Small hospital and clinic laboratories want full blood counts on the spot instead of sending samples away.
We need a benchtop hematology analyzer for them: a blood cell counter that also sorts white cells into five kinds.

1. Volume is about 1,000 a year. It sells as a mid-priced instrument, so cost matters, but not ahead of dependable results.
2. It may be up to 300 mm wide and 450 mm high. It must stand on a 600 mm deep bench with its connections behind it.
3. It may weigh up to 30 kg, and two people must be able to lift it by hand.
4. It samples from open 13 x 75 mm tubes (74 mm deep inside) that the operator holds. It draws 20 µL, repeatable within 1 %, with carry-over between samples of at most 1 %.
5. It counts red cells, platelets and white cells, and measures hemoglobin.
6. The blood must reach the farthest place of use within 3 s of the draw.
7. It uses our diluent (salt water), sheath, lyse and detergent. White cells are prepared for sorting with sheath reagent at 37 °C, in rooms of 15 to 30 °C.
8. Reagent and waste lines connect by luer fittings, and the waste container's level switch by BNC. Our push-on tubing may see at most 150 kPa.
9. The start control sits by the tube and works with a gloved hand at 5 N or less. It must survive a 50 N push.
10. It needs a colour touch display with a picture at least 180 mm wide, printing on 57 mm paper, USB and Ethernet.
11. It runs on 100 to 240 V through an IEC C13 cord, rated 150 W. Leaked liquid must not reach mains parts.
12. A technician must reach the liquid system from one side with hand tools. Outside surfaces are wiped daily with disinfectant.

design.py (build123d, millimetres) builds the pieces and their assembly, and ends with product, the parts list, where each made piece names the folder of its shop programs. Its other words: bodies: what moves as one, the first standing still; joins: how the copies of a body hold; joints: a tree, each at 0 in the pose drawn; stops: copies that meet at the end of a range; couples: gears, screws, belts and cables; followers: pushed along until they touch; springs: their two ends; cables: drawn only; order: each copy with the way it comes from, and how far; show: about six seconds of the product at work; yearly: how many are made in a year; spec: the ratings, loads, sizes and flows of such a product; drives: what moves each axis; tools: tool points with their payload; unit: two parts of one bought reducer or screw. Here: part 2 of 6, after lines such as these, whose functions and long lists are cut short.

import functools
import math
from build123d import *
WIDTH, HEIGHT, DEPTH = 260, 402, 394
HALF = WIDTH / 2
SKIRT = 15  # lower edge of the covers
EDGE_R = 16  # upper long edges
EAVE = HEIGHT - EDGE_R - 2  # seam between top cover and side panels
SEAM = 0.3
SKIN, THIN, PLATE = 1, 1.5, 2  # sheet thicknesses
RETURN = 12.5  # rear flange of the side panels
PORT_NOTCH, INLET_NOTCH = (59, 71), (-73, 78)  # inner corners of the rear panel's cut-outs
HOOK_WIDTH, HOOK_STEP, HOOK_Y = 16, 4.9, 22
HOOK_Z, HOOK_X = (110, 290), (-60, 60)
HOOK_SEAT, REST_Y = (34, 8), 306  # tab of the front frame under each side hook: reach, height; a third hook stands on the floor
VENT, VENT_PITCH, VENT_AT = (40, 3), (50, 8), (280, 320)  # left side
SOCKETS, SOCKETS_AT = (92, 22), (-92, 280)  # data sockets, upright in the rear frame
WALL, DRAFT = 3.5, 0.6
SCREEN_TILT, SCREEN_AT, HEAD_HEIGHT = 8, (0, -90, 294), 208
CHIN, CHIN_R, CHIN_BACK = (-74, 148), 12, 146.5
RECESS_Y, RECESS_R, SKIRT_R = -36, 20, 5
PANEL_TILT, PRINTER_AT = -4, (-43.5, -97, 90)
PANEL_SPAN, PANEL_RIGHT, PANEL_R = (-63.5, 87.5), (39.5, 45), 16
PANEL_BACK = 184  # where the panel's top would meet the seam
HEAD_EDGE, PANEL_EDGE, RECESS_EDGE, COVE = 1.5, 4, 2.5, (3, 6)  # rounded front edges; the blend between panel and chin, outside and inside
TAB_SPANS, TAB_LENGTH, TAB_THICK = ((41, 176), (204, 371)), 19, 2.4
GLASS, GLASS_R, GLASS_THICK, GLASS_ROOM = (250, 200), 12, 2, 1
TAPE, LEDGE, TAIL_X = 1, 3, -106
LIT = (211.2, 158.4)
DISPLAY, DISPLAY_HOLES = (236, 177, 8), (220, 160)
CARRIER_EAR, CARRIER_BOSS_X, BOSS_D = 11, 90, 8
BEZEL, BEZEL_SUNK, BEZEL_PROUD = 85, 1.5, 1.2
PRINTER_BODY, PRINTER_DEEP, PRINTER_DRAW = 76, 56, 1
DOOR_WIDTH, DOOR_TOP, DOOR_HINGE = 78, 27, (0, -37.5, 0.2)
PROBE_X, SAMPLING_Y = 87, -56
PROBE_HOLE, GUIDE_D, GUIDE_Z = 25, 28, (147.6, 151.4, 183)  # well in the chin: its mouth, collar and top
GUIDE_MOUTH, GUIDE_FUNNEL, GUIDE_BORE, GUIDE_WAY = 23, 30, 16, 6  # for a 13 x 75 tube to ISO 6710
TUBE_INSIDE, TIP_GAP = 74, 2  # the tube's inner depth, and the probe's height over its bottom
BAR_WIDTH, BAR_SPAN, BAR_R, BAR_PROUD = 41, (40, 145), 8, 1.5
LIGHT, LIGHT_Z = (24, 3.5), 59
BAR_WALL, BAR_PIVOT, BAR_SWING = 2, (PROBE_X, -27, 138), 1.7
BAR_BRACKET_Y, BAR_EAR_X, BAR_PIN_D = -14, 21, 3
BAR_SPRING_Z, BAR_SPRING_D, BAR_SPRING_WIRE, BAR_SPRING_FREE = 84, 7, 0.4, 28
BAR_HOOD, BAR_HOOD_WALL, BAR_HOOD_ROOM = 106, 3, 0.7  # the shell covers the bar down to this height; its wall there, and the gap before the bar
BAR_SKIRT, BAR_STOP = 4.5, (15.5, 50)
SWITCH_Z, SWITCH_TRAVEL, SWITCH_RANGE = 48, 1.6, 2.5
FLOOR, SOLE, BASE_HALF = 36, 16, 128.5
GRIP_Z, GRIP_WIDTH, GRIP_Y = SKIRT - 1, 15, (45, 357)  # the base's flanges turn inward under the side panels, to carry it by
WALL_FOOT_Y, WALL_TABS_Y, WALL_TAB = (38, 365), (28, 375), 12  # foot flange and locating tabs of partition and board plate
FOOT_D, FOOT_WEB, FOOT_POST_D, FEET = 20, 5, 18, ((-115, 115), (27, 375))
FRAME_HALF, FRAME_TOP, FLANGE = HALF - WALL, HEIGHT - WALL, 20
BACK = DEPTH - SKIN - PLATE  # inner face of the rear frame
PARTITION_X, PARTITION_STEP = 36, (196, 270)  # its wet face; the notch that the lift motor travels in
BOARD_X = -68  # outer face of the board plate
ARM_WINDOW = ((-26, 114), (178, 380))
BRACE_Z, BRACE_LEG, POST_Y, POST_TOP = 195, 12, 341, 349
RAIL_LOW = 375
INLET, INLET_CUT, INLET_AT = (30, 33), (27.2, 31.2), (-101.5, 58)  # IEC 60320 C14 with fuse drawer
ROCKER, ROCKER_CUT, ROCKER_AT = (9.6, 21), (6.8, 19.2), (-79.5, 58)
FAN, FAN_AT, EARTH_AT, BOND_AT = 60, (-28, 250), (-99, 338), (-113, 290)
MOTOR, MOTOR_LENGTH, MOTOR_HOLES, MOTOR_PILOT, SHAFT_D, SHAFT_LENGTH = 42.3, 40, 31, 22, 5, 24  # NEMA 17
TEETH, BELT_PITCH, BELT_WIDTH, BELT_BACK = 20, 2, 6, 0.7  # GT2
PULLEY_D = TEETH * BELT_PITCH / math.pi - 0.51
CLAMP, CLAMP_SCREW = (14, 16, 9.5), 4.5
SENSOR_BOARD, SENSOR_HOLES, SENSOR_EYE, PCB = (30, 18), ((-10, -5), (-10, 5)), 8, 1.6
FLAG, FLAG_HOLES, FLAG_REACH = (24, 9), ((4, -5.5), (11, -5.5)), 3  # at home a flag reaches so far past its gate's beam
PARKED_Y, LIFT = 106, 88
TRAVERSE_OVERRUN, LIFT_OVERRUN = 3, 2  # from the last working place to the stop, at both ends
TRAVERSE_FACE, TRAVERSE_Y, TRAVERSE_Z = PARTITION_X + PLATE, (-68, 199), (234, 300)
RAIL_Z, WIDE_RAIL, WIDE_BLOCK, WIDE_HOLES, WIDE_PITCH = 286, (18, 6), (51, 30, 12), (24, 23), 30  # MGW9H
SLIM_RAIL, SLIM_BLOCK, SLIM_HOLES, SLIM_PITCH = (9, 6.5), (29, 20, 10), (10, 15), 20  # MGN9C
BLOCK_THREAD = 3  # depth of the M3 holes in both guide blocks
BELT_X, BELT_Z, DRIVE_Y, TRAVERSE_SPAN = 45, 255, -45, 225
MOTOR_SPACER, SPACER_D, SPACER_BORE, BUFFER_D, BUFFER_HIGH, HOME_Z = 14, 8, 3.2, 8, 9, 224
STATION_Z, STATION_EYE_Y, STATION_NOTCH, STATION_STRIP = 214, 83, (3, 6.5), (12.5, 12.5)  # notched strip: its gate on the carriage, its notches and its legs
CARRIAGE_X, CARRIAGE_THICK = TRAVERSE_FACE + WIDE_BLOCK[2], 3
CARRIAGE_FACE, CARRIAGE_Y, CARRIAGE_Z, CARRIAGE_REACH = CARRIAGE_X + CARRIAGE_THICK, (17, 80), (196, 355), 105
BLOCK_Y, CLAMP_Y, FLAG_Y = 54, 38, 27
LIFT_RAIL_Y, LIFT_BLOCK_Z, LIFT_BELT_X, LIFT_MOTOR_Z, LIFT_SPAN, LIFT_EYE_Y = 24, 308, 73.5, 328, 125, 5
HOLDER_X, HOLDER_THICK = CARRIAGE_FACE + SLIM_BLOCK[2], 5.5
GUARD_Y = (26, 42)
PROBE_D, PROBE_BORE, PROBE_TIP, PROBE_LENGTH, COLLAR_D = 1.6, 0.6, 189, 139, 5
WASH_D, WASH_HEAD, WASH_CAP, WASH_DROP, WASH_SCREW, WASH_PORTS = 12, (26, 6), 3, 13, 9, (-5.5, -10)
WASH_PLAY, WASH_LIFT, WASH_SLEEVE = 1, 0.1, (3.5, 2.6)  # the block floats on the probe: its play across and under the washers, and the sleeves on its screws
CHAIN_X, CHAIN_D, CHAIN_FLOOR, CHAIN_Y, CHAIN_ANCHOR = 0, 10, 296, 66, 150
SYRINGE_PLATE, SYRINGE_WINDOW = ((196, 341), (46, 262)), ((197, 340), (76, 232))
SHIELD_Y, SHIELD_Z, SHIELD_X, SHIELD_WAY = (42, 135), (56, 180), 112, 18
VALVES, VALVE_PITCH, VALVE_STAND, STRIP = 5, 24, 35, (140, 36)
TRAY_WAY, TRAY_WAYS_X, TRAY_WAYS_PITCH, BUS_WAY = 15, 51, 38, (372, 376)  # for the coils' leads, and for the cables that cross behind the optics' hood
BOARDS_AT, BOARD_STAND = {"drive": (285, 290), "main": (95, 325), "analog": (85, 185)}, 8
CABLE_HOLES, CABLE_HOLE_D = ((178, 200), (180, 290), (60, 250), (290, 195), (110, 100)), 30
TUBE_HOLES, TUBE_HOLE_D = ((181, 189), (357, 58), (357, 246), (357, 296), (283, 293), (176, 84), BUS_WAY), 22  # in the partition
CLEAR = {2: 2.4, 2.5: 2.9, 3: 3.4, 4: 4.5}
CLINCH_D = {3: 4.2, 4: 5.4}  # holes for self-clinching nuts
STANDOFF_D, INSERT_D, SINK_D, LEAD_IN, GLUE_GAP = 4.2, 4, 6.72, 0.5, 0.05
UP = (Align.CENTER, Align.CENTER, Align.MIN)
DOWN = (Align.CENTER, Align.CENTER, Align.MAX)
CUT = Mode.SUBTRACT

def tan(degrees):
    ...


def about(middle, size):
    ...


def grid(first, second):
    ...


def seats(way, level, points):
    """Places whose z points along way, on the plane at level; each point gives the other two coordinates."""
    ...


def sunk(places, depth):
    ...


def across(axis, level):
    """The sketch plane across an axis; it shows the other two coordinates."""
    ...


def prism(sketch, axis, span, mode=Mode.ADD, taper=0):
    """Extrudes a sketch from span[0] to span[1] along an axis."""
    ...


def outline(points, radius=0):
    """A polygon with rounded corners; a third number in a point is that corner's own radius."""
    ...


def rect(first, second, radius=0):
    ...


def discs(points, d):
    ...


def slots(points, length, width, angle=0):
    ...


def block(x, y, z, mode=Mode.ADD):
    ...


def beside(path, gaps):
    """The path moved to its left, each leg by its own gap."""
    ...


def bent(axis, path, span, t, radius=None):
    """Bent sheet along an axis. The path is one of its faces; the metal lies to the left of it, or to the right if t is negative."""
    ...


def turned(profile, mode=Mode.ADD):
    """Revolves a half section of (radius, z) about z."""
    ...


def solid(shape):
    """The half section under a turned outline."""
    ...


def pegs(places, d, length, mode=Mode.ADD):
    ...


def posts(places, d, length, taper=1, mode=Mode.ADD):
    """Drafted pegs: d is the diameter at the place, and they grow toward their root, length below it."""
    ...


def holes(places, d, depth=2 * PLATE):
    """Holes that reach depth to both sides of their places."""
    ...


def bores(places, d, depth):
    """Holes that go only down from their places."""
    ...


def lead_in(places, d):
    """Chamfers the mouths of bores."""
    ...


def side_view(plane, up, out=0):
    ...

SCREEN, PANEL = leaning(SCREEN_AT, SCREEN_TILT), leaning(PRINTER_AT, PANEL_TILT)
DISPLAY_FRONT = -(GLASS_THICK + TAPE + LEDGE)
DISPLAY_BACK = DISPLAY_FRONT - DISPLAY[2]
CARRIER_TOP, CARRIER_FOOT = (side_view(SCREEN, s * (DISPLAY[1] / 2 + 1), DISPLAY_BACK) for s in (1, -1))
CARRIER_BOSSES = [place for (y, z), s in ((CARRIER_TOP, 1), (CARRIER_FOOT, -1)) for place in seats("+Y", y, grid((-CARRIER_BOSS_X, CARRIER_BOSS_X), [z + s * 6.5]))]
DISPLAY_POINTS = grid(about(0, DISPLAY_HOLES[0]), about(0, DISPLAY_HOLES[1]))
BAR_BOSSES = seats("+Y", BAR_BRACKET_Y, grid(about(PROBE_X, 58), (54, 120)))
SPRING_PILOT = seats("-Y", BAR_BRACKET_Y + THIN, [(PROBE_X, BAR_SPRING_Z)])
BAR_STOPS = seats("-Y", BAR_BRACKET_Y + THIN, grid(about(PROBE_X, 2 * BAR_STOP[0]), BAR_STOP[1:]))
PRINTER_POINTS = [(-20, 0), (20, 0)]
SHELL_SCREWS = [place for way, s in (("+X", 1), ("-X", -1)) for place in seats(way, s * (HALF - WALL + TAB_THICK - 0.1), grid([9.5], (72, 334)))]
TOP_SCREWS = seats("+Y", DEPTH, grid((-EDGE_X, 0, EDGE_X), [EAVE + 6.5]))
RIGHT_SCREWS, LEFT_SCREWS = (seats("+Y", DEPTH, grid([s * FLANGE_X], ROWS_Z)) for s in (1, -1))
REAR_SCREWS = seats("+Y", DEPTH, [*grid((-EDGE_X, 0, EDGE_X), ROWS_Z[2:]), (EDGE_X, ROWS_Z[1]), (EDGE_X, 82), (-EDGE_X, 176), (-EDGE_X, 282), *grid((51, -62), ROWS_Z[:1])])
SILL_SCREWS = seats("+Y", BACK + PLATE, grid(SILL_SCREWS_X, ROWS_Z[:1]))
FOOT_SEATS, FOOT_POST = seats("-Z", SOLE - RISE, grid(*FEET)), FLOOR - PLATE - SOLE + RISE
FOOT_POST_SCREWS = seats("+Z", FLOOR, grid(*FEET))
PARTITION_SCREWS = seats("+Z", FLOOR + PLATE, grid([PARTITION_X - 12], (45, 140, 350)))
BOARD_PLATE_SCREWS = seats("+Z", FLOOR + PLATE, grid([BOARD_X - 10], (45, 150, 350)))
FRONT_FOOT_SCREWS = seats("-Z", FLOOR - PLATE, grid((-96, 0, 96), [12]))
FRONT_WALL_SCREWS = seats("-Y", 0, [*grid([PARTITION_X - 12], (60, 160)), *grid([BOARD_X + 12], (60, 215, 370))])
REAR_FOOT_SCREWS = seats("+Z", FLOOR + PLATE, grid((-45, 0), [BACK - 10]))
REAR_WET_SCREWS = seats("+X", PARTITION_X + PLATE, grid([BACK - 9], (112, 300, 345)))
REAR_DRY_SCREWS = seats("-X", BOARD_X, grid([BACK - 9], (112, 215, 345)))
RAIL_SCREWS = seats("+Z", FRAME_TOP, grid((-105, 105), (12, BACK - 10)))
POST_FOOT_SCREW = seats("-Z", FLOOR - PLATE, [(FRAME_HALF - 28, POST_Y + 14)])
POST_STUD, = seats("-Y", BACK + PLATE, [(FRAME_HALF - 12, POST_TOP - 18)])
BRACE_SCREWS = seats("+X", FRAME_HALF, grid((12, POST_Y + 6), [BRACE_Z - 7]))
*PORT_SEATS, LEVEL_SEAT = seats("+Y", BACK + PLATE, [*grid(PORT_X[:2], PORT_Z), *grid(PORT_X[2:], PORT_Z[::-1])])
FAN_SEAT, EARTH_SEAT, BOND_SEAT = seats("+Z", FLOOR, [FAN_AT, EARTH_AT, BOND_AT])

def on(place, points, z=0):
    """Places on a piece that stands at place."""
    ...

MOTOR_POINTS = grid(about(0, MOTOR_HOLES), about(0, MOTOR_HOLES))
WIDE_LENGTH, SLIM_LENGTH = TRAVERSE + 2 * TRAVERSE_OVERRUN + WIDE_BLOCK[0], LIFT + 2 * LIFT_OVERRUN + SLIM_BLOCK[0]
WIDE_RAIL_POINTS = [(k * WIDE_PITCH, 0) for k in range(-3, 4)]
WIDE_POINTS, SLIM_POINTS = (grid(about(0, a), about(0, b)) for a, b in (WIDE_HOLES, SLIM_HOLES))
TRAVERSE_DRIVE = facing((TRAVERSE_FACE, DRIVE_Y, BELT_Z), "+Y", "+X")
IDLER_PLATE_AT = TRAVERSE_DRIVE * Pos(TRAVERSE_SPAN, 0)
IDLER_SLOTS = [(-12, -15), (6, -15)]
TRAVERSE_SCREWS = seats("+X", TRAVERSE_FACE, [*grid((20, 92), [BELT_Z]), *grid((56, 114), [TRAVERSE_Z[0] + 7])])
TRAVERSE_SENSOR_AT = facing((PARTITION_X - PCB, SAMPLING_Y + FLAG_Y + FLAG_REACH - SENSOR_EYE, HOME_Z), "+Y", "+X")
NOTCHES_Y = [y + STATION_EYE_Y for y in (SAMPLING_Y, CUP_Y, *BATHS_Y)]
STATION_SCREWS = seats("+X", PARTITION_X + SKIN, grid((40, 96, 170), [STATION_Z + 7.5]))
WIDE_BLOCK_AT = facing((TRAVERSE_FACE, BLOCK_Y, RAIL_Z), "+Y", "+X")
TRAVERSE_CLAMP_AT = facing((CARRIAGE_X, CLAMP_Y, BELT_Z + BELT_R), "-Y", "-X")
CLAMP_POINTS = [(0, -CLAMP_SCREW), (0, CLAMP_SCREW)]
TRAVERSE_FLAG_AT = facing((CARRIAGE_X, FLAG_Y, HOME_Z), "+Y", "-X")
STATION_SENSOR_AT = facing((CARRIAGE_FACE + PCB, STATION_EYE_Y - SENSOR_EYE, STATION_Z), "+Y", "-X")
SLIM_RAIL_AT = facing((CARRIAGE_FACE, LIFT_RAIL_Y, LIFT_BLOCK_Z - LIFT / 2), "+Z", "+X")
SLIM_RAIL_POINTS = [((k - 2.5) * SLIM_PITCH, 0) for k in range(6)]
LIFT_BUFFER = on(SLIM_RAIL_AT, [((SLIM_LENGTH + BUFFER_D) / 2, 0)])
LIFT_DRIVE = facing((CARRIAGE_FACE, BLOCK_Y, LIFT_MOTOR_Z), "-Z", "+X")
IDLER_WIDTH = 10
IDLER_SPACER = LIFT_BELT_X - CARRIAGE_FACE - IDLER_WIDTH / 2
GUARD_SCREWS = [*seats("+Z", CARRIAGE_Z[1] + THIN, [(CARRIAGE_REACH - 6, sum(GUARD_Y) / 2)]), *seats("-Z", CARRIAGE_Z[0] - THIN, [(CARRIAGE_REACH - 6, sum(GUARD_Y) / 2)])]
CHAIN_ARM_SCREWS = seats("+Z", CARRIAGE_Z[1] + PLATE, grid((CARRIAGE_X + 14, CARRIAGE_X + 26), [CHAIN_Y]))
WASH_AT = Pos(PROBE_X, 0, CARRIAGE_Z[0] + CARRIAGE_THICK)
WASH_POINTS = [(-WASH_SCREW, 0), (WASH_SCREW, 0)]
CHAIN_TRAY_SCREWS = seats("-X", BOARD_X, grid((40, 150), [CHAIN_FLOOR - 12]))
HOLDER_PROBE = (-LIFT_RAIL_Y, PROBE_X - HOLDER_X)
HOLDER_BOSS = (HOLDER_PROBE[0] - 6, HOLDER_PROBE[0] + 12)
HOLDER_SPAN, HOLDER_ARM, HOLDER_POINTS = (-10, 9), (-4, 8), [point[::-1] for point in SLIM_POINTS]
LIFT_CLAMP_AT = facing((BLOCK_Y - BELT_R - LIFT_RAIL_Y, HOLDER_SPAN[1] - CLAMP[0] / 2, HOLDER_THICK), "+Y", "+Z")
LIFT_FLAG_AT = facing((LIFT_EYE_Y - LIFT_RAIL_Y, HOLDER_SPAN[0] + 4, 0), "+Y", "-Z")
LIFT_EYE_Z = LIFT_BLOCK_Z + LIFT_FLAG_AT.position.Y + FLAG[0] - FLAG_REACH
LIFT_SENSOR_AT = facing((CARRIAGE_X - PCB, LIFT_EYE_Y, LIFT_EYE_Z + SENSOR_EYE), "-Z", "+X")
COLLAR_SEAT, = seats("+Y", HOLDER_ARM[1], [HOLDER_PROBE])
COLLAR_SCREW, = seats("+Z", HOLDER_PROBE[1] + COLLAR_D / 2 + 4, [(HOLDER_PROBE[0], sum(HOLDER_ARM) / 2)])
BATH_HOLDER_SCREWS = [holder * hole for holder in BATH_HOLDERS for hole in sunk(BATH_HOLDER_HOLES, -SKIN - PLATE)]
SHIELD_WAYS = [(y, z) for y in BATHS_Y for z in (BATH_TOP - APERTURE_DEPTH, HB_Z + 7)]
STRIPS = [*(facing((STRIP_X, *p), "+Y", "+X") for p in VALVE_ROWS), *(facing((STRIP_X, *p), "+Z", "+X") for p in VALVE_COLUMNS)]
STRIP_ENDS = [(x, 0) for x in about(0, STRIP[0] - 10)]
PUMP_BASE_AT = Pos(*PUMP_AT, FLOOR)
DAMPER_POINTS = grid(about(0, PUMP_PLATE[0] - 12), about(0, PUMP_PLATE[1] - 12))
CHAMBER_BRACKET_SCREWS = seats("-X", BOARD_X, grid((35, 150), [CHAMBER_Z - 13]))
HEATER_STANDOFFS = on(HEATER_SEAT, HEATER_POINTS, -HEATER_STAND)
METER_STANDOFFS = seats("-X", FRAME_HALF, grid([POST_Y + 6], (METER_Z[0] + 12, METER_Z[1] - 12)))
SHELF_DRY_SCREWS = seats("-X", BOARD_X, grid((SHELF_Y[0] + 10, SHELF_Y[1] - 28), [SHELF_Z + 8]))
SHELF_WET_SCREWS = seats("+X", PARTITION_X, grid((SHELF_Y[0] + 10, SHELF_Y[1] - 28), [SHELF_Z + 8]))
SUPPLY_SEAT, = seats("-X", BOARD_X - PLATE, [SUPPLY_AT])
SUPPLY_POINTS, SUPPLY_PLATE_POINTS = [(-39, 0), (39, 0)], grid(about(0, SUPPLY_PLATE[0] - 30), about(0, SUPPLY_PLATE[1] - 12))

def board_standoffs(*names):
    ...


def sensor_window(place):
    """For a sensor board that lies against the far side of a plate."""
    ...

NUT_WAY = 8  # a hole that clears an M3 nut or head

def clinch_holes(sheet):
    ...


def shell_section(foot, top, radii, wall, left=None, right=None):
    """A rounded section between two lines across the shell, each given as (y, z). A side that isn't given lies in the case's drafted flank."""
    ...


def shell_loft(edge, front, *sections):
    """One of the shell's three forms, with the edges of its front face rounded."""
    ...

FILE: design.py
@functools.cache
def shell_body(wall=0):
    """The outer form of the front shell, or with a wall the room inside it: head, printer panel and recess."""
    brow, lip = side_view(SCREEN, HEAD_HEIGHT / 2), side_view(SCREEN, -HEAD_HEIGHT / 2)
    sill, ledge = side_view(PANEL, PANEL_SPAN[0]), side_view(PANEL, PANEL_SPAN[1])
    recess_foot = (RECESS_Y, SKIRT + (sill[1] - SKIRT) * RECESS_Y / sill[0])

    def inset(path, gaps):
        path = beside(path, [-gap for gap in gaps])
        ends = [(0, a[1] + (b[1] - a[1]) * a[0] / (a[0] - b[0])) for a, b in (path[:2], path[:-3:-1])]
        return [ends[0], *path[1:-1], ends[1]]

    head = inset([(0, CHIN_BACK), CHIN, lip, brow, (0, HEIGHT)], [wall, wall, -DISPLAY_FRONT if wall else 0, wall])
    crown = tuple(a + (b - a) * 0.4 for a, b in zip(head[3], head[4]))
    panel = inset([(0, SKIRT), sill, ledge, (0, PANEL_BACK)], [wall] * 3)
    recess = inset([(0, SKIRT), recess_foot, (RECESS_Y, PANEL_BACK), (0, PANEL_BACK)], [wall] * 3)
    with BuildPart() as body:
        add(shell_loft(HEAD_EDGE - wall, shell_section(head[2], head[3], (EDGE_R, EDGE_R), wall), shell_section(head[1], crown, (CHIN_R, EDGE_R), wall),
                       shell_section(head[0], head[4], (CHIN_R, EDGE_R), wall)))
        add(shell_loft(PANEL_EDGE - wall, shell_section(panel[1], panel[2], (PANEL_R, PANEL_R), wall, right=PANEL_RIGHT[0]),
                       shell_section(panel[0], panel[3], (SKIRT_R, SKIRT_R), wall, right=PANEL_RIGHT[1])))
        add(shell_loft(RECESS_EDGE - wall, shell_section(recess[1], recess[2], (RECESS_R, SKIRT_R), wall, left=0),
                       shell_section(recess[0], recess[3], (SKIRT_R, SKIRT_R), wall, left=0)))
        fillet(body.edges().sort_by_distance((0, panel[2][0] + 8, panel[2][1]))[0], COVE[wall > 0])
        if not wall:
            fillet(body.edges().sort_by_distance((PANEL_RIGHT[0], RECESS_Y, PRINTER_AT[2]))[0], RECESS_EDGE)
    return body.part


def bar_outline(grow=0):
    x, z = about(0, BAR_WIDTH + 2 * grow), (BAR_SPAN[0] - grow, BAR_SPAN[1] + grow)
    return outline([(x[0], z[0], BAR_R + grow), (x[1], z[0], BAR_R + grow), (x[1], z[1]), (x[0], z[1])])


def shell_windows():
    """Rebates and windows for glass, printer and bar, all drawn along y."""
    def square(size, radius=1):
        return rect(about(0, size[0]), about(0, size[1]), radius)

    with BuildPart() as windows:
        extrude(SCREEN.offset(-GLASS_THICK - TAPE) * square([size + 2 * GLASS_ROOM for size in GLASS], GLASS_R + GLASS_ROOM), 6, dir=(0, -1, 0))
        extrude(SCREEN.offset(DISPLAY_FRONT - 1) * square((LIT[0] + 5, LIT[1] + 6)), 6, dir=(0, -1, 0))
        extrude(SCREEN.offset(DISPLAY_FRONT - 1) * rect(about(TAIL_X, 14), (GLASS[1] / 2 - 4, GLASS[1] / 2 + 0.4)), 6, dir=(0, -1, 0))  # touch panel's tail
        extrude(PANEL.offset(-BEZEL_SUNK) * square((BEZEL + 0.5, BEZEL + 0.6)), 4, dir=(0, -1, 0))
        extrude(PANEL.offset(-WALL - 1) * square((PRINTER_BODY + 0.6, PRINTER_BODY + 1)), 5, dir=(0, -1, 0))
        loft([across("Y", y) * Pos(PROBE_X, 0) * bar_outline(grow) for y, grow in ((RECESS_Y + WALL + 1, 0.4), (RECESS_Y - 1, 0.55))], ruled=True)
    return windows.part


def bar_hood():
    """Covers the bar near its pin, where it would ask for too hard a push."""
    face, top = RECESS_Y - BAR_PROUD - BAR_HOOD_ROOM - BAR_HOOD_WALL, CHIN[1] + 1
    with BuildPart() as hood:
        loft([across("Y", y) * rect(about(PROBE_X, BAR_WIDTH + 2 * grow), (low, top))
              for y, grow, low in ((face, BAR_HOOD_WALL + 0.4, BAR_HOOD + 0.1), (RECESS_Y + 1, BAR_HOOD_WALL + 0.5, BAR_HOOD))], ruled=True)
        fillet(hood.faces().sort_by(Axis.Y)[0].edges(), 1)
    return hood.part


def bar_hood_room():
    """The room for the bar in its hood, open below and to the rear."""
    with BuildPart() as room:
        loft([across("Y", y) * rect(about(PROBE_X, BAR_WIDTH + 2 * grow), (BAR_HOOD - 0.2, BAR_SPAN[1] + grow))
              for y, grow in ((RECESS_Y + WALL + 1, 0.65), (RECESS_Y - BAR_PROUD - BAR_HOOD_ROOM, 0.5))], ruled=True)
    return room.part


def shell_bosses():
    """Bosses with holes for heat-set inserts."""
    with BuildPart() as bosses:
        posts(CARRIER_BOSSES, BOSS_D, DISPLAY[2] + 2)
        posts(BAR_BOSSES, BOSS_D, BAR_BRACKET_Y - RECESS_Y - 2)
        bores(CARRIER_BOSSES + BAR_BOSSES, INSERT_D, 7)
        posts(BAR_BOSSES, INSERT_D - 0.2, BAR_BRACKET_Y - RECESS_Y - WALL, -1, CUT)
    return bosses.part


def shell_tabs():
    """Tabs that lie on the front frame's flanges, under the side panels."""
    lean = TAB_LENGTH * tan(DRAFT)
    with BuildPart() as tabs:
        for z0, z1 in TAB_SPANS:
            loft([across("Y", 0) * rect((HALF - WALL, HALF - WALL + TAB_THICK), (z0, z1)),
                  across("Y", TAB_LENGTH) * rect((HALF - WALL + lean, HALF - WALL + TAB_THICK - lean), (z0 + 1, z1 - 1))], ruled=True)
        mirror(about=Plane.YZ)
    return tabs.part


PROBE_HOLE_AT = seats("-Z", CHIN_BACK, [(PROBE_X, SAMPLING_Y)])


def shell_moulding():
    with BuildPart() as moulding:
        add(shell_body())
        add(shell_body(WALL), mode=CUT)
        add(shell_windows(), mode=CUT)
        add(bar_hood())
        add(bar_hood_room(), mode=CUT)
        add(shell_bosses())
        add(shell_tabs())
    return moulding.part


def make_front_shell():
    with BuildPart() as shell:
        add(shell_moulding())
        holes(PROBE_HOLE_AT, PROBE_HOLE, 8)
        with Locations(*SHELL_SCREWS):
            CounterSinkHole(CLEAR[3] / 2, SINK_D / 2, 4, 90)
    return shell.part


GUIDE_SHAPE = [(PROBE_HOLE / 2 - 0.35, GUIDE_Z[0]), (PROBE_HOLE / 2 - 0.05, GUIDE_Z[0] + 0.3), (PROBE_HOLE / 2 - 0.05, GUIDE_Z[1]), (GUIDE_D / 2, GUIDE_Z[1]), (GUIDE_D / 2, GUIDE_Z[2])]


GUIDE_DEEP = PROBE_TIP - LIFT - TIP_GAP + TUBE_INSIDE - GUIDE_Z[0]
FUNNEL = [(GUIDE_MOUTH / 2, GUIDE_Z[0]), (GUIDE_BORE / 2, GUIDE_Z[0] + (GUIDE_MOUTH - GUIDE_BORE) / 2 / tan(GUIDE_FUNNEL))]


def make_tube_guide():
    """The funnel centres the tube, and the shoulder stops its rim before its bottom meets the probe."""
    shoulder = GUIDE_Z[0] + GUIDE_DEEP
    with BuildPart() as guide:
        turned(solid(GUIDE_SHAPE))
        turned(solid([*FUNNEL, (GUIDE_BORE / 2, shoulder)]), CUT)
        Hole(GUIDE_WAY / 2, 2 * GUIDE_Z[2])
    return guide.part


def make_touch_glass():
    with BuildPart() as glass:
        with BuildSketch():
            RectangleRounded(*GLASS, GLASS_R)
        extrude(amount=-GLASS_THICK)
    return glass.part


def make_glass_tape():
    with BuildPart() as tape:
        with BuildSketch():
            RectangleRounded(*GLASS, GLASS_R)
            Rectangle(*LIT, mode=CUT)
        extrude(amount=TAPE)
    return tape.part


def make_display():
    with BuildPart() as display:
        Box(*DISPLAY, align=UP)
        bores(seats("-Z", 0, DISPLAY_POINTS), 3, 4.5)
        block((-60, -20), (-4, 4), (-4, 0))  # signal and backlight socket
    return display.part


def make_display_carrier():
    with BuildPart() as carrier:
        bent("X", [(CARRIER_FOOT[0], CARRIER_FOOT[1] - CARRIER_EAR), CARRIER_FOOT, CARRIER_TOP, (CARRIER_TOP[0], CARRIER_TOP[1] + CARRIER_EAR)], about(0, DISPLAY[0] - 4), -SKIN)
        extrude(SCREEN.offset(DISPLAY_BACK + 1) * rect((-80, 10), (-30, 30), 6), -4, mode=CUT)
        holes(CARRIER_BOSSES, CLEAR[3])
        holes([SCREEN.location * place for place in seats("-Z", DISPLAY_BACK, DISPLAY_POINTS)], CLEAR[3])
    return carrier.part


def make_printer():
    """Panel printer for 57 mm paper; the face of the shell's panel is z = 0."""
    with BuildPart() as printer:
        prism(rect(about(0, BEZEL), about(0, BEZEL), 1), "Z", (-BEZEL_SUNK, BEZEL_PROUD))
        fillet(printer.faces().sort_by(Axis.Z)[-1].edges(), 0.8)
        block(about(0, PRINTER_BODY), about(0, PRINTER_BODY), (-PRINTER_DEEP, -BEZEL_SUNK))
        block(about(0, DOOR_WIDTH + 0.8), (DOOR_HINGE[1] - 2, DOOR_TOP + 0.8), (-0.4, BEZEL_PROUD), CUT)
        pegs(seats("+X", -DOOR_WIDTH / 2 - 0.4, [DOOR_HINGE[1:]]), 3, DOOR_WIDTH + 0.8, CUT)
        prism(rect(about(0, DOOR_WIDTH + 0.8), (DOOR_TOP, 39.5)) - rect(about(0, DOOR_WIDTH - 0.4), (DOOR_TOP, 38.9)), "Z", (0.5, BEZEL_PROUD), CUT)
        block((-29, 30), (DOOR_TOP, DOOR_TOP + 1.6), (-4, BEZEL_PROUD), CUT)  # paper slot
        block((-30, 30), (-32, 22), (-46, 0), CUT)  # paper well
        block((-10, 10), (20, 28), (-PRINTER_DEEP - 5, -PRINTER_DEEP))  # socket
        bores(seats("-Z", -PRINTER_DEEP, PRINTER_POINTS), 3, 8)
    return printer.part


def make_printer_door():
    left = -DOOR_WIDTH / 2
    with BuildPart() as door:
        block(about(0, DOOR_WIDTH), (DOOR_HINGE[1], DOOR_TOP), (-0.4, BEZEL_PROUD))
        pegs(seats("+X", left, [DOOR_HINGE[1:]]), 2.9, DOOR_WIDTH)
        block((left, left + 10.6), (6.4, DOOR_TOP), (0.6, BEZEL_PROUD), CUT)
        prism(outline([(7, 0.6), (DOOR_TOP, 0.6), (DOOR_TOP - 1, 4.5, 1.5), (21, 4.5, 1.5), (18, 1.6, 2), (13, 3, 4), (7, 1.6)]), "X", (left + 0.4, left + 10))  # latch lever
        pegs(seats("+X", left + 1.4, grid((22, 23.6), [4.3])), 1, 7.6)  # its grip ribs
    return door.part


def make_printer_clamp():
    leg, back = PRINTER_BODY / 2 + 3, -PRINTER_DEEP - PRINTER_DRAW
    with BuildPart() as clamp:
        bent("Y", [(-leg, -WALL), (-leg, back), (leg, back), (leg, -WALL)], (-12, 12), -THIN)
        holes(seats("-Z", back, PRINTER_POINTS), CLEAR[3])
    return clamp.part


BAR_FACE, BAR_BACK = RECESS_Y - BAR_PROUD, RECESS_Y + WALL
BAR_FLOOR = BAR_FACE + BAR_WALL


def bar_sweep(z):
    """How far the bar moves at that height."""
    return (BAR_PIVOT[2] - z) * tan(BAR_SWING)


def bar_hollow():
    with BuildPart() as hollow:
        loft([across("Y", y) * bar_outline(grow - BAR_WALL) for y, grow in ((BAR_FLOOR, -0.1), (BAR_BACK + BAR_SKIRT, 0.1))], ruled=True)
    return hollow.part


def bar_moulding():
    """x = 0 is its middle."""
    lug = (BAR_WIDTH / 2 - 3, BAR_WIDTH / 2)
    with BuildPart() as bar:
        loft([across("Y", y) * bar_outline(grow) for y, grow in ((BAR_FACE, -0.15), (BAR_BACK, 0))], ruled=True)
        prism(bar_outline(), "Y", (BAR_BACK, BAR_BACK + BAR_SKIRT), taper=1)
        prism(rect((-10, 10), (BAR_SPAN[0] - 3, BAR_SPAN[0] + 1)), "Y", (BAR_BACK, BAR_BACK + BAR_WALL))  # rest lip
        add(bar_hollow(), mode=CUT)
        for x in (lug, (-lug[1], -lug[0])):  # pivot lugs
            inner = (x[0] - 0.2, x[1] - 0.2) if x[0] > 0 else (x[0] + 0.2, x[1] + 0.2)
            prism(rect(inner, about(BAR_PIVOT[2], 10)), "Y", (BAR_FLOOR, BAR_PIVOT[1] + 5), taper=1)
        for z, d, tip in ((SWITCH_Z, 2.6, SWITCH_TIP + SWITCH_TRAVEL - bar_sweep(SWITCH_Z)),  # switch finger
                          (BAR_SPRING_Z, 4, BAR_FLOOR + 5)):  # guides the spring, and backs the bar's middle under a hard push
            posts(seats("+Y", tip, [(0, z)]), d, tip - BAR_FLOOR)
        prism(slots([(0, LIGHT_Z)], *LIGHT), "Y", (BAR_FACE, BAR_FLOOR), CUT)
    return bar.part


def make_aspirate_bar():
    with BuildPart() as bar:
        add(bar_moulding())
        holes(seats("+X", 0, [BAR_PIVOT[1:]]), BAR_PIN_D + 0.1, BAR_WIDTH)
    return bar.part


SWITCH_BODY, PLUNGER_OUT = (13.3, 5.3, 6.5), 2.7
SWITCH_TIP = BAR_BRACKET_Y + THIN - SWITCH_BODY[2] - PLUNGER_OUT


def make_light_lens():
    with BuildPart() as lens:
        prism(slots([(0, 0)], LIGHT[0] - 0.1, LIGHT[1] - 0.1), "Z", (0, BAR_WALL))
        prism(slots([(0, 0)], LIGHT[0] + 4, LIGHT[1] + 4), "Z", (-1.5, 0))  # flange
    return lens.part


def make_bar_bracket():
    y, ear = BAR_BRACKET_Y, about(PROBE_X, 2 * BAR_EAR_X)
    with BuildPart() as bracket:
        prism(rect(about(PROBE_X, 68), (36, 126), 3), "Y", (y, y + THIN))
        block((ear[0] + THIN, ear[1] - THIN), (y, y + THIN), (126, BAR_PIVOT[2] - 6))
        bent("Z", [(ear[0], BAR_PIVOT[1] - 5), (ear[0], y), (ear[1], y), (ear[1], BAR_PIVOT[1] - 5)], about(BAR_PIVOT[2], 12), THIN)
        prism(rect(about(PROBE_X, 19), (SWITCH_Z - 5, LIGHT_Z + 12), 2), "Y", (y, y + THIN), CUT)
        holes(BAR_BOSSES, CLEAR[3])
        clinch_holes("Bar bracket-1")
        holes(SPRING_PILOT + BAR_STOPS, STANDOFF_D)
        holes(seats("+X", PROBE_X, [BAR_PIVOT[1:]]), BAR_PIN_D + 0.1, 30)
    return bracket.part


BAR_PIN_GRIP, CLIP_GROOVE, BAR_PIN_END = 2 * (BAR_EAR_X + THIN) + 0.3, (2.3, 0.65), 2.5  # grooves for DIN 6799 2.3


def make_bar_pin():
    r, z, (root, wide) = BAR_PIN_D / 2, BAR_PIN_GRIP / 2, CLIP_GROOVE
    with BuildPart() as pin:
        turned([(0, 0), (r, 0), (r, z), (root / 2, z), (root / 2, z + wide), (r, z + wide), (r, z + BAR_PIN_END - 0.3), (r - 0.3, z + BAR_PIN_END), (0, z + BAR_PIN_END)])
        mirror(about=Plane.XY)
    return pin.part


def make_bar_spring():
    with BuildPart() as spring:
        with BuildSketch():
            Circle(BAR_SPRING_D / 2)
            Circle(BAR_SPRING_D / 2 - BAR_SPRING_WIRE, mode=CUT)
        extrude(amount=BAR_BRACKET_Y - BAR_FLOOR)
    return spring.part


def make_start_switch():
    with BuildPart() as switch:
        Box(*SWITCH_BODY, align=UP)
        block((-1.5, 1.5), (-0.7, 0.7), (1, SWITCH_BODY[2]), CUT)
    return switch.part


def make_switch_plunger():
    with BuildPart() as plunger:
        block((-1.45, 1.45), (-0.65, 0.65), (1 + SWITCH_RANGE, SWITCH_BODY[2] + PLUNGER_OUT))
    return plunger.part


# ================================================================ covers
def make_top_cover():
    r, ear = EDGE_R - SKIN, HEIGHT - 2 * SKIN - 0.2
    with BuildPart() as cover:
        bent("Y", [(-HALF, EAVE), (-HALF, HEIGHT), (HALF, HEIGHT), (HALF, EAVE)], (SEAM, DEPTH - SKIN - 0.2), -SKIN, r)
        block(about(0, WIDTH - 2 * EDGE_R - 1), (DEPTH - 4, DEPTH), (HEIGHT - 3, HEIGHT), CUT)
        bent("X", [(DEPTH - 10, HEIGHT), (DEPTH, HEIGHT), (DEPTH, EAVE)], about(0, WIDTH - 2 * EDGE_R - 4), -SKIN)
        prism(rect((-HALF + 0.2, HALF - 0.2), (EAVE - 30, HEIGHT - 0.2), EDGE_R - 0.2) & rect((-HALF, HALF), (EAVE, ear)), "Y", (DEPTH - SKIN, DEPTH))
        holes(TOP_SCREWS, CLEAR[4])
    return cover.part


def side_panel(side, screws):
    x = side * HALF
    bent("Z", [(x, SEAM), (x, DEPTH), (x - side * RETURN, DEPTH)], (SKIRT, EAVE - SEAM), side * SKIN)
    holes(screws, CLEAR[4])


def make_right_panel():
    with BuildPart() as panel:
        side_panel(1, RIGHT_SCREWS)
    return panel.part


def make_left_panel():
    vents = [(VENT_AT[0] + i * VENT_PITCH[0], VENT_AT[1] + k * VENT_PITCH[1]) for i in (-1, 0, 1) for k in range(-3, 4)]
    with BuildPart() as panel:
        side_panel(-1, LEFT_SCREWS)
        prism(slots(vents, *VENT), "X", (-HALF, SKIN - HALF), CUT)
    return panel.part


def make_rear_panel():
    x, top = HALF - RETURN - SEAM, EAVE - SEAM
    with BuildPart() as panel:
        prism(outline([(INLET_NOTCH[0], SKIRT), (PORT_NOTCH[0], SKIRT), PORT_NOTCH, (x, PORT_NOTCH[1]), (x, top), (-x, top), (-x, INLET_NOTCH[1]), INLET_NOTCH], 1), "Y", (DEPTH - SKIN, DEPTH))
        prism(rect(about(SOCKETS_AT[0], SOCKETS[1] + 2), about(SOCKETS_AT[1], SOCKETS[0] + 22), 2), "Y", (DEPTH - SKIN, DEPTH), CUT)  # clears the data sockets and their nuts
        holes(REAR_SCREWS, CLEAR[4])
    return panel.part


def make_cover_hook():
    """Spot-welded inside a cover, which lies on z = 0; its tongue goes behind a flange of the front frame, or stands on the floor."""
    with BuildPart() as hook:
        bent("X", [(22, 0), (8, 0), (8 - HOOK_STEP, HOOK_STEP), (-10, HOOK_STEP)], about(0, HOOK_WIDTH), -SKIN)
    return hook.part


# ================================================================ chassis
def make_base():
    with BuildPart() as base:
        bent("Y", [(-BASE_HALF, SOLE), (-BASE_HALF, FLOOR), (BASE_HALF, FLOOR), (BASE_HALF, SOLE)], (SEAM, BACK - PLATE), -PLATE)
        bent("X", [(BACK - 10, FLOOR), (BACK + PLATE, FLOOR), (BACK + PLATE, SOLE)], about(0, 2 * BASE_HALF - 6 * PLATE), -PLATE)
        prism(rect(about(0, 2 * BASE_HALF), (SOLE, FLOOR - 2 * PLATE), 1), "Y", (BACK, BACK + PLATE))
        holes(SILL_SCREWS, 2)
        for s in (-1, 1):
            block((s * (BASE_HALF - PLATE), s * BASE_HALF), about(sum(GRIP_Y) / 2, GRIP_Y[1] - GRIP_Y[0] + 2 * PLATE), (SOLE, GRIP_Z + 2 * PLATE + 1), CUT)
            bent("Y", [(s * BASE_HALF, SOLE + 8), (s * BASE_HALF, GRIP_Z), (s * (BASE_HALF - GRIP_WIDTH), GRIP_Z)], GRIP_Y, -s * PLATE)
        prism(slots(grid((PARTITION_X - PLATE / 2, BOARD_X + PLATE / 2), WALL_TABS_Y), WALL_TAB + PLATE + 0.4, PLATE + 0.2, 90), "Z", (FLOOR - PLATE, FLOOR), CUT)
        clinch_holes("Base-1")
        holes(FRONT_FOOT_SCREWS + POST_FOOT_SCREW + FOOT_POST_SCREWS, CLEAR[4])
        holes(on(PUMP_BASE_AT, DAMPER_POINTS), NUT_WAY)
        holes([EARTH_SEAT, BOND_SEAT], 4)
        for k in range(-3, 4):  # air inlet
            prism(slots([(FAN_AT[0], FAN_AT[1] + 7.5 * k)], 54 - 2.5 * k * k, 4.5), "Z", (FLOOR - PLATE, FLOOR), CUT)
    return base.part


def make_foot():
    with BuildPart() as foot:
        turned([(2.25, 0), (FOOT_D / 2, 0), (FOOT_D / 2 - 1.5, SOLE, 2), (4.5, SOLE), (4.5, FOOT_WEB), (2.25, FOOT_WEB)])
    return foot.part


def make_foot_post():
    with BuildPart() as post:
        Cylinder(FOOT_POST_D / 2, FOOT_POST, align=UP)
        pegs([Location()], 4, 12, CUT)
        bores([Pos(0, 0, FOOT_POST)], 4, 12)
    return post.part

def make_front_frame():
    edge, lip = FRAME_HALF - 2 * PLATE, 2 * PLATE
    with BuildPart() as frame:
        prism(rect((-edge, edge), (FLOOR + lip, FRAME_TOP - lip)), "Y", (0, PLATE))
        bent("Z", [(-FRAME_HALF, FLANGE), (-FRAME_HALF, 0), (FRAME_HALF, 0), (FRAME_HALF, FLANGE)], (FLOOR + 6, EAVE), PLATE)
        for s, z in grid((-1, 1), HOOK_Z):
            seat = z - HOOK_WIDTH / 2
            prism(outline([(FLANGE, seat), (HOOK_SEAT[0] - 4, seat), (HOOK_SEAT[0], seat - 2), (HOOK_SEAT[0], seat - HOOK_SEAT[1]), (FLANGE, seat - HOOK_SEAT[1])]), "X", (s * FRAME_HALF, s * (FRAME_HALF - PLATE)))
        bent("X", [(FLANGE, FLOOR), (0, FLOOR), (0, FRAME_TOP), (FLANGE, FRAME_TOP)], (-112, 112), -PLATE)
        for x, z in (ARM_WINDOW, ((-112, -76), (70, 190)), ((-112, -76), (230, 370)), (about(PROBE_X, 40), (52, 84))):
            prism(rect(x, z, 5), "Y", (0, PLATE), CUT)
        holes(FRONT_WALL_SCREWS + RAIL_SCREWS[::2], CLEAR[4])
        clinch_holes("Front frame-1")
        holes(BRACE_SCREWS[:1], CLEAR[3])
    return frame.part


def make_rear_frame():
    """Its two upright tabs are folded out of its windows."""
    top, tip, face = FRAME_TOP - 2 * PLATE, BACK - FLANGE + PLATE, BACK + PLATE
    dry = BOARD_X + PLATE
    with BuildPart() as frame:
        prism(outline([(-BASE_HALF, FLOOR + SEAM, 1), (BASE_HALF, FLOOR + SEAM, 1), (BASE_HALF, EAVE + 2), (BASE_HALF - 6, top), (6 - BASE_HALF, top), (-BASE_HALF, EAVE + 2)]), "Y", (BACK, face))
        for x, z in (((PARTITION_X - PLATE, 100), (96, 362)), ((dry - PLATE, 16), (96, 362)), ((-58, 13), (FLOOR, FLOOR + 2 * PLATE))):
            prism(rect(x, z), "Y", (BACK, face), CUT)
        bent("X", [(face, top - 6), (face, FRAME_TOP), (tip, FRAME_TOP)], (-120, 120), PLATE)
        for x in (PARTITION_X, dry):
            bent("Z", [(x - 6, BACK), (x, BACK), (x, tip)], (100, 358), PLATE)
        bent("X", [(face, FLOOR + 10), (face, FLOOR), (tip, FLOOR)], (-55, 10), -PLATE)
        clinch_holes("Rear frame-1")
        holes([POST_STUD], 4)
        holes(REAR_FOOT_SCREWS + REAR_WET_SCREWS + RAIL_SCREWS[1::2], CLEAR[4], 3)
        holes(PORT_SEATS, 6.4)
        holes([LEVEL_SEAT], 10.3)
        for (x, z), (wide, high) in ((INLET_AT, INLET_CUT), (ROCKER_AT, ROCKER_CUT)):
            prism(rect(about(x, wide), about(z, high), 0.5), "Y", (BACK, face), CUT)
        prism(rect(about(SOCKETS_AT[0], SOCKETS[1] + 0.6), about(SOCKETS_AT[1], SOCKETS[0] + 0.6), 1), "Y", (BACK, face), CUT)
    return frame.part


def wall_tabs(x):
    """Tabs under an upright sheet, which locate it in slots of the base"""
    for y in WALL_TABS_Y:
        front, rear = about(y, WALL_TAB)
        prism(outline([(front, FLOOR + 2 * PLATE), (front, FLOOR - PLATE, 1), (rear, FLOOR - PLATE, 1), (rear, FLOOR + 2 * PLATE)]), "X", (x, x + PLATE))


def make_partition():
    x, back, low = PARTITION_X, PARTITION_X - PLATE, FLOOR + 2 * PLATE
    front, top = 3 * PLATE, FRAME_TOP - 6
    with BuildPart() as partition:
        prism(outline([(front, low), (BACK - 3, low), (BACK - 3, top), (PARTITION_STEP[0], top), (*PARTITION_STEP, 5), (front, PARTITION_STEP[1])]), "X", (back, x))
        bent("Y", [(x - FLANGE, FLOOR), (x, FLOOR), (x, FLOOR + 10)], WALL_FOOT_Y, PLATE)
        wall_tabs(back)
        for y in ((FLANGE + 1, WALL_FOOT_Y[0] - PLATE), (WALL_FOOT_Y[1] + PLATE, BACK - 3)):  # down to the floor at both ends of the flange
            block((back, x), y, (FLOOR, low))
        bent("Z", [(x - FLANGE, PLATE), (x, PLATE), (x, 12)], (FLOOR + 8, ARM_WINDOW[1][0] - 4), PLATE)
        prism(rect(*SYRINGE_WINDOW, 3), "X", (back, x), CUT)
        prism(slots([(DRIVE_Y + TRAVERSE_SPAN, BELT_Z)], 8, 4), "X", (back, x), CUT)  # clears the idler's screw
        prism(discs(SHIELD_WAYS, SHIELD_WAY) + discs(TUBE_HOLES, TUBE_HOLE_D), "X", (back, x), CUT)  # leads and tubes
        holes(PARTITION_SCREWS + SHELF_WET_SCREWS, CLEAR[4])
        clinch_holes("Partition-1")
        holes(BATH_HOLDER_SCREWS, CLEAR[3])
        holes(on(IDLER_PLATE_AT, IDLER_SLOTS, -PLATE), NUT_WAY)  # clear the tension screws' nuts
        holes([place for strip in STRIPS for place in on(strip, STRIP_ENDS, -VALVE_STAND)] + HEATER_STANDOFFS, STANDOFF_D)
    return partition.part


def make_board_plate():
    x, inner = BOARD_X, BOARD_X + PLATE
    with BuildPart() as plate:
        prism(rect((3 * PLATE, BACK - 3), (FLOOR + 2 * PLATE, FRAME_TOP - 6)), "X", (x, inner))
        bent("Y", [(inner - FLANGE, FLOOR), (inner, FLOOR), (inner, FLOOR + 10)], WALL_FOOT_Y, PLATE)
        wall_tabs(x)
        bent("Z", [(x + FLANGE, PLATE), (x, PLATE), (x, 12)], (FLOOR + 8, FRAME_TOP - 12), -PLATE)
        prism(discs(CABLE_HOLES, CABLE_HOLE_D) + discs([BUS_WAY], TUBE_HOLE_D), "X", (x, inner), CUT)
        holes(BOARD_PLATE_SCREWS + REAR_DRY_SCREWS + SHELF_DRY_SCREWS, CLEAR[4])
        clinch_holes("Board plate-1")
        holes(CHAIN_TRAY_SCREWS + CHAMBER_BRACKET_SCREWS, CLEAR[3])
        holes(on(SUPPLY_SEAT, SUPPLY_POINTS, -PLATE), NUT_WAY)
        holes(board_standoffs(*BOARDS_AT), STANDOFF_D)
    return plate.part


def make_top_rail():
    """The right one; the left one is the same piece turned end for end."""
    top, inner = FRAME_TOP - PLATE, FRAME_HALF - 30
    with BuildPart() as rail:
        bent("Y", [(inner, top), (FRAME_HALF, top), (FRAME_HALF, RAIL_LOW)], (FLANGE + 2, BACK - FLANGE), -PLATE)
        block((inner, FRAME_HALF - 2 * PLATE), (5, BACK - 3), (top - PLATE, top))
        clinch_holes("Top rail-1")
    return rail.part


def make_brace():
    x = FRAME_HALF - PLATE
    with BuildPart() as brace:
        bent("Y", [(x - BRACE_LEG, BRACE_Z), (x, BRACE_Z), (x, BRACE_Z - BRACE_LEG)], (6, POST_Y + 12), -THIN)
        clinch_holes("Brace-1")
    return brace.part


def make_rear_post():
    x = FRAME_HALF
    with BuildPart() as post:
        block((x - PLATE, x), (POST_Y, BACK - 2 * PLATE), (FLOOR + 2 * PLATE, POST_TOP))
        bent("Y", [(x - 35, FLOOR), (x, FLOOR), (x, FLOOR + 10)], (POST_Y + 2, POST_Y + 26), PLATE)
        bent("Z", [(x - FLANGE, BACK), (x, BACK), (x, BACK - 10)], (POST_TOP - 33, POST_TOP - 3), -PLATE)
        prism(rect((POST_Y + 12, POST_Y + 34), (218, 337), 5) + rect((POST_Y + 12, POST_Y + 34), (70, 170), 5), "X", (x - PLATE, x), CUT)
        holes([POST_STUD], CLEAR[4], 3 * PLATE)
        clinch_holes("Rear post-1")
        holes(BRACE_SCREWS[1:], CLEAR[3])
        holes(METER_STANDOFFS, STANDOFF_D)
    return post.part


# ================================================================ motors, belts, rails and sensors
def stepper_case(bore):
    """NEMA 17; the mounting face is z = 0."""
    with BuildPart() as case:
        with BuildSketch():
            Rectangle(MOTOR, MOTOR)
            chamfer(vertices(), 4)
        extrude(amount=-MOTOR_LENGTH)
        Cylinder(MOTOR_PILOT / 2, 2, align=UP)
        block((-MOTOR / 2 - 6, -MOTOR / 2), (-8, 8), (-MOTOR_LENGTH, 9 - MOTOR_LENGTH))  # keyed socket
        bores([Pos(0, 0, 2)], bore + 0.1, MOTOR_LENGTH - 2)
        bores(on(Location(), MOTOR_POINTS), 3, 5.5)
    return case.part


def make_stepper():
    return stepper_case(SHAFT_D)


def make_stepper_shaft():
    with BuildPart() as shaft:
        turned([(0, 4.1 - MOTOR_LENGTH), (SHAFT_D / 2, 4.1 - MOTOR_LENGTH), (SHAFT_D / 2, SHAFT_LENGTH - 0.4), (SHAFT_D / 2 - 0.4, SHAFT_LENGTH), (0, SHAFT_LENGTH)])
        block((SHAFT_D / 2 - 0.5, SHAFT_D), (-3, 3), (6, SHAFT_LENGTH), CUT)
    return shaft.part


def toothed_rim(flange_d, half):
    turned([(0, -half), (flange_d / 2, -half), (flange_d / 2, -3.5), (PULLEY_D / 2, -3.5), (PULLEY_D / 2, 3.5), (flange_d / 2, 3.5), (flange_d / 2, half), (0, half)])
    with PolarLocations(PULLEY_D / 2 - 0.2, TEETH):
        Cylinder(0.55, 7, mode=CUT)


PULLEY_SCREW, = seats("+X", SHAFT_D / 2 - 0.5 + 4, [(0, -7.5)])


def make_pulley():
    """z = 0 is the middle of the belt."""
    with BuildPart() as pulley:
        toothed_rim(16, 4.5)
        pegs([Pos(0, 0, -11)], 16, 7)
        Hole(SHAFT_D / 2)
        bores(sunk([PULLEY_SCREW], -3), 3, 8)
    return pulley.part


def make_idler():
    with BuildPart() as idler:
        toothed_rim(18, 4.5)
        Hole(2.55)
    return idler.part


def ring(outside, inside, length):
    with BuildPart() as part:
        with BuildSketch():
            Circle(outside / 2)
            Circle(inside / 2, mode=CUT)
        extrude(amount=length)
    return part.part


def make_idler_hub():
    return ring(5, 3.1, IDLER_WIDTH)


def belt(span):
    """The back of a toothed belt, without its teeth"""
    with BuildPart() as loop:
        with BuildSketch(), Locations((span / 2, 0)):
            SlotCenterToCenter(span, PULLEY_D + 2 * BELT_BACK)
            SlotCenterToCenter(span, PULLEY_D, mode=CUT)
        extrude(amount=BELT_WIDTH / 2, both=True)
    return loop.part


def make_traverse_belt():
    return belt(TRAVERSE_SPAN)


def make_lift_belt():
    return belt(LIFT_SPAN)


CLAMP_SLOT, GULLET_D, CLAMP_GULLETS = (0.8, 8.1), 1.2, [((k - 2.5) * BELT_PITCH, -0.55) for k in range(6)]


def belt_clamp(hole):
    """The belt's teeth lie in the gullets of the slot, which the mounting face z = 0 shuts."""
    with BuildPart() as clamp:
        Box(*CLAMP, align=UP)
        block(about(0, CLAMP[0]), about(0, CLAMP_SLOT[0]), (0, CLAMP_SLOT[1]), CUT)
        pegs(on(Location(), CLAMP_GULLETS), GULLET_D, CLAMP_SLOT[1], CUT)
        holes(on(Location(), CLAMP_POINTS), hole, CLAMP[2])
    return clamp.part


def make_traverse_clamp():
    return belt_clamp(3)


def make_lift_clamp():
    return belt_clamp(CLEAR[3])


def rail(length, section, points, floor):
    width, height = section
    with BuildPart() as part:
        Box(length, width, height, align=UP)
        pegs(seats("+X", -length / 2, grid(about(0, width + 0.4), [height - 1.8])), 1.6, length, CUT)
        with Locations(*on(Location(), points, height)):
            CounterBoreHole(1.75, 3, height - floor)
    return part.part


def guide_block(size, section, points, gap):
    with BuildPart() as part:
        block(about(0, size[0]), about(0, size[1]), (gap, size[2]))
        block(about(0, size[0]), about(0, section[0] + 0.1), (0, section[1] + 0.05), CUT)
        bores(on(Location(), points, size[2]), 3, BLOCK_THREAD)
    return part.part


def make_traverse_rail():
    return rail(WIDE_LENGTH, WIDE_RAIL, WIDE_RAIL_POINTS, 1.5)


def make_traverse_block():
    return guide_block(WIDE_BLOCK, WIDE_RAIL, WIDE_POINTS, 3)


def make_lift_rail():
    return rail(SLIM_LENGTH, SLIM_RAIL, SLIM_RAIL_POINTS, 3)


def make_lift_block():
    return guide_block(SLIM_BLOCK, SLIM_RAIL, SLIM_POINTS, 2)


def make_buffer():
    return ring(BUFFER_D, SPACER_BORE, BUFFER_HIGH)


SPACER_STUD, SPACER_THREAD = 4.5, 7


def make_motor_spacer():
    """Its stud is screwed into the motor."""
    with BuildPart() as spacer:
        with BuildSketch():
            RegularPolygon(5.5 / 2, 6, major_radius=False)
        extrude(amount=MOTOR_SPACER)
        Cylinder(1.5, SPACER_STUD, align=DOWN)
        bores([Pos(0, 0, MOTOR_SPACER)], 3, SPACER_THREAD)
    return spacer.part


def make_idler_spacer():
    return ring(SPACER_D, SPACER_BORE, IDLER_SPACER)


def make_home_flag():
    with BuildPart() as flag:
        bent("X", [(-9.5, 0), (SKIN / 2, 0), (SKIN / 2, FLAG[1])], (0, FLAG[0]), SKIN)
        holes(on(Location(), FLAG_HOLES), CLEAR[3])
    return flag.part


def make_photo_gate():
    with BuildPart() as gate:
        Box(6.2, 13.4, 10, align=UP)
        block((-4, 4), (-2.5, 2.5), (2.5, 10), CUT)
    return gate.part


# ================================================================ probe arm
def make_traverse_plate():
    (y0, y1), (z0, z1) = TRAVERSE_Y, TRAVERSE_Z
    with BuildPart() as plate:
        prism(outline([(y0, HOME_Z - 13), (-12, HOME_Z - 13), (-12, z0), (y1 - 4, z0), (y1 - 4, RAIL_Z - 20), (y1, RAIL_Z - 12), (y1, z1), (y0, z1)], 3), "X", (PARTITION_X, TRAVERSE_FACE))
        holes([TRAVERSE_DRIVE], MOTOR_PILOT)
        holes(on(TRAVERSE_DRIVE, MOTOR_POINTS), CLEAR[3])
        clinch_holes("Traverse plate-1")
        holes(TRAVERSE_SCREWS, CLEAR[4])
        prism(slots([(DRIVE_Y + TRAVERSE_SPAN, BELT_Z)], NUT_WAY + 4, NUT_WAY), "X", (PARTITION_X, TRAVERSE_FACE), CUT)  # clears the idler's nut
        sensor_window(TRAVERSE_SENSOR_AT)
    return plate.part


def make_station_strip():
    """The carriage's gate sees light only over the tube guide, the cup and the baths."""
    (reach, high), z = STATION_STRIP, STATION_Z - SKIN / 2
    edge = PARTITION_X + reach
    with BuildPart() as strip:
        bent("Y", [(PARTITION_X, z + high), (PARTITION_X, z), (edge, z)], (NOTCHES_Y[0] - 6, NOTCHES_Y[-1] + 6), SKIN)
        for y in NOTCHES_Y:
            block((edge - STATION_NOTCH[1], edge), about(y, STATION_NOTCH[0]), (z, z + SKIN), CUT)
        holes(STATION_SCREWS, CLEAR[3])
    return strip.part


def make_idler_plate():
    with BuildPart() as plate:
        prism(rect((-19, 13), (-20, 7), 2), "Z", (0, PLATE))
        prism(slots(IDLER_SLOTS, 7.4, CLEAR[3]), "Z", (0, PLATE), CUT)
        holes([Location()], CLINCH_D[3])
    return plate.part


def make_carriage_plate():
    (y0, y1), (z0, z1), t = CARRIAGE_Y, CARRIAGE_Z, CARRIAGE_THICK
    low, high, idler = z0 + 2 * t, z1 - 2 * t, LIFT_MOTOR_Z - LIFT_SPAN
    ear, tail, gap = LIFT_EYE_Z + SENSOR_EYE + 5, STATION_EYE_Y + 10, WASH_D + WASH_PLAY
    with BuildPart() as plate:
        prism(outline([(y0, low), (GUARD_Y[1] + 4, low), (GUARD_Y[1] + 4, idler - 10, 2), (y1 - 14, idler - 10, 6),
                       (tail, STATION_Z - 12, 3), (tail, STATION_Z + 12, 3), (y1 - 14, STATION_Z + 22, 6), (y1 - 14, RAIL_Z - 26), (y1, RAIL_Z - 12), (y1, high),
                       (-5, high, 3), (-5, ear, 2), (y0, ear)]), "X", (CARRIAGE_X, CARRIAGE_FACE))
        bent("Y", [(CARRIAGE_X, high - 5), (CARRIAGE_X, z1), (CARRIAGE_REACH, z1)], (y0 + 5, y1 - 3), -t)
        bent("Y", [(CARRIAGE_X, low + 5), (CARRIAGE_X, z0), (CARRIAGE_REACH, z0)], (y0, GUARD_Y[1]), t)
        prism(outline([(PROBE_X - 14, y0), (PROBE_X - 14, -13, 5), (PROBE_X + 14, -13, 5), (PROBE_X + 14, y0)]), "Z", (z0, z0 + t))
        prism(slots([(PROBE_X, -gap)], 3 * gap, gap, 90), "Z", (z0, z0 + t), CUT)  # the wash block slides out forward
        sensor_window(STATION_SENSOR_AT)
        holes(on(STATION_SENSOR_AT, SENSOR_HOLES, PCB), 3)
        holes(on(WASH_AT, WASH_POINTS), 2.5)
        holes([LIFT_DRIVE], MOTOR_PILOT + 0.2)
        holes(on(LIFT_DRIVE, MOTOR_POINTS) + on(WIDE_BLOCK_AT, WIDE_POINTS, WIDE_BLOCK[2]) + on(TRAVERSE_CLAMP_AT, CLAMP_POINTS), CLEAR[3])
        holes(on(SLIM_RAIL_AT, SLIM_RAIL_POINTS) + LIFT_BUFFER + on(TRAVERSE_FLAG_AT, FLAG_HOLES) + on(LIFT_SENSOR_AT, SENSOR_HOLES, PCB) + sunk(GUARD_SCREWS + CHAIN_ARM_SCREWS, THIN), 3)
        prism(slots([(BLOCK_Y, idler)], 7.4, CLEAR[3], 90), "X", (CARRIAGE_X, CARRIAGE_FACE), CUT)  # belt tension
    return plate.part


def make_lift_guard():
    (z0, z1), x = CARRIAGE_Z, CARRIAGE_REACH + THIN
    with BuildPart() as guard:
        bent("Y", [(x - 13, z0), (x, z0), (x, z1), (x - 13, z1)], GUARD_Y, -THIN)
        holes(GUARD_SCREWS, CLEAR[3])
    return guard.part


def make_chain_arm():
    z = CARRIAGE_Z[1]
    with BuildPart() as arm:
        prism(rect((CHAIN_X - 11, CARRIAGE_X + 32), about(CHAIN_Y, 18), 2), "Z", (z, z + PLATE))
        prism(slots(grid(about(CHAIN_X, 13), [CHAIN_Y]), 7, 2.5, 90), "Z", (z, z + PLATE), CUT)  # cable ties
        holes(CHAIN_ARM_SCREWS, CLEAR[3])
    return arm.part


def make_chain_tray():
    x = BOARD_X + PLATE
    with BuildPart() as tray:
        bent("Y", [(x, CHAIN_FLOOR - 20), (x, CHAIN_FLOOR), (CHAIN_X + 9, CHAIN_FLOOR)], (8, CHAIN_ANCHOR + 10), -THIN)
        prism(slots(grid(about(CHAIN_X - 1, 12), [CHAIN_ANCHOR]), 7, 2.5, 90), "Z", (CHAIN_FLOOR - THIN, CHAIN_FLOOR), CUT)  # cable ties
        clinch_holes("Chain tray-1")
    return tray.part


def make_probe_holder():
    """Its foot lands on the carriage's lower flange if the lift overruns."""
    z, (low, high) = HOLDER_PROBE[1], HOLDER_SPAN
    front, rear = HOLDER_BOSS[0], LIFT_CLAMP_AT.position.X + CLAMP[1] / 2
    foot = CARRIAGE_Z[0] + CARRIAGE_THICK + LIFT + LIFT_OVERRUN - LIFT_BLOCK_Z
    with BuildPart() as holder:
        prism(outline([(front, low), (-6, low, 6.5), (-6, foot), (6, foot), (6, low, 6.5), (rear, low), (rear, high), (front, high)]), "Z", (0, HOLDER_THICK))
        block(HOLDER_BOSS, HOLDER_ARM, (HOLDER_THICK, z + 7))
        holes(on(Location(), HOLDER_POINTS), CLEAR[3], HOLDER_THICK)
        holes(on(LIFT_CLAMP_AT, CLAMP_POINTS), 3, HOLDER_THICK)
        bores(on(LIFT_FLAG_AT, FLAG_HOLES), 3, HOLDER_THICK)
        holes([COLLAR_SEAT], COLLAR_D, 13)
        lead_in([COLLAR_SEAT], COLLAR_D)
        holes([COLLAR_SCREW], 3, 6)
    return holder.part
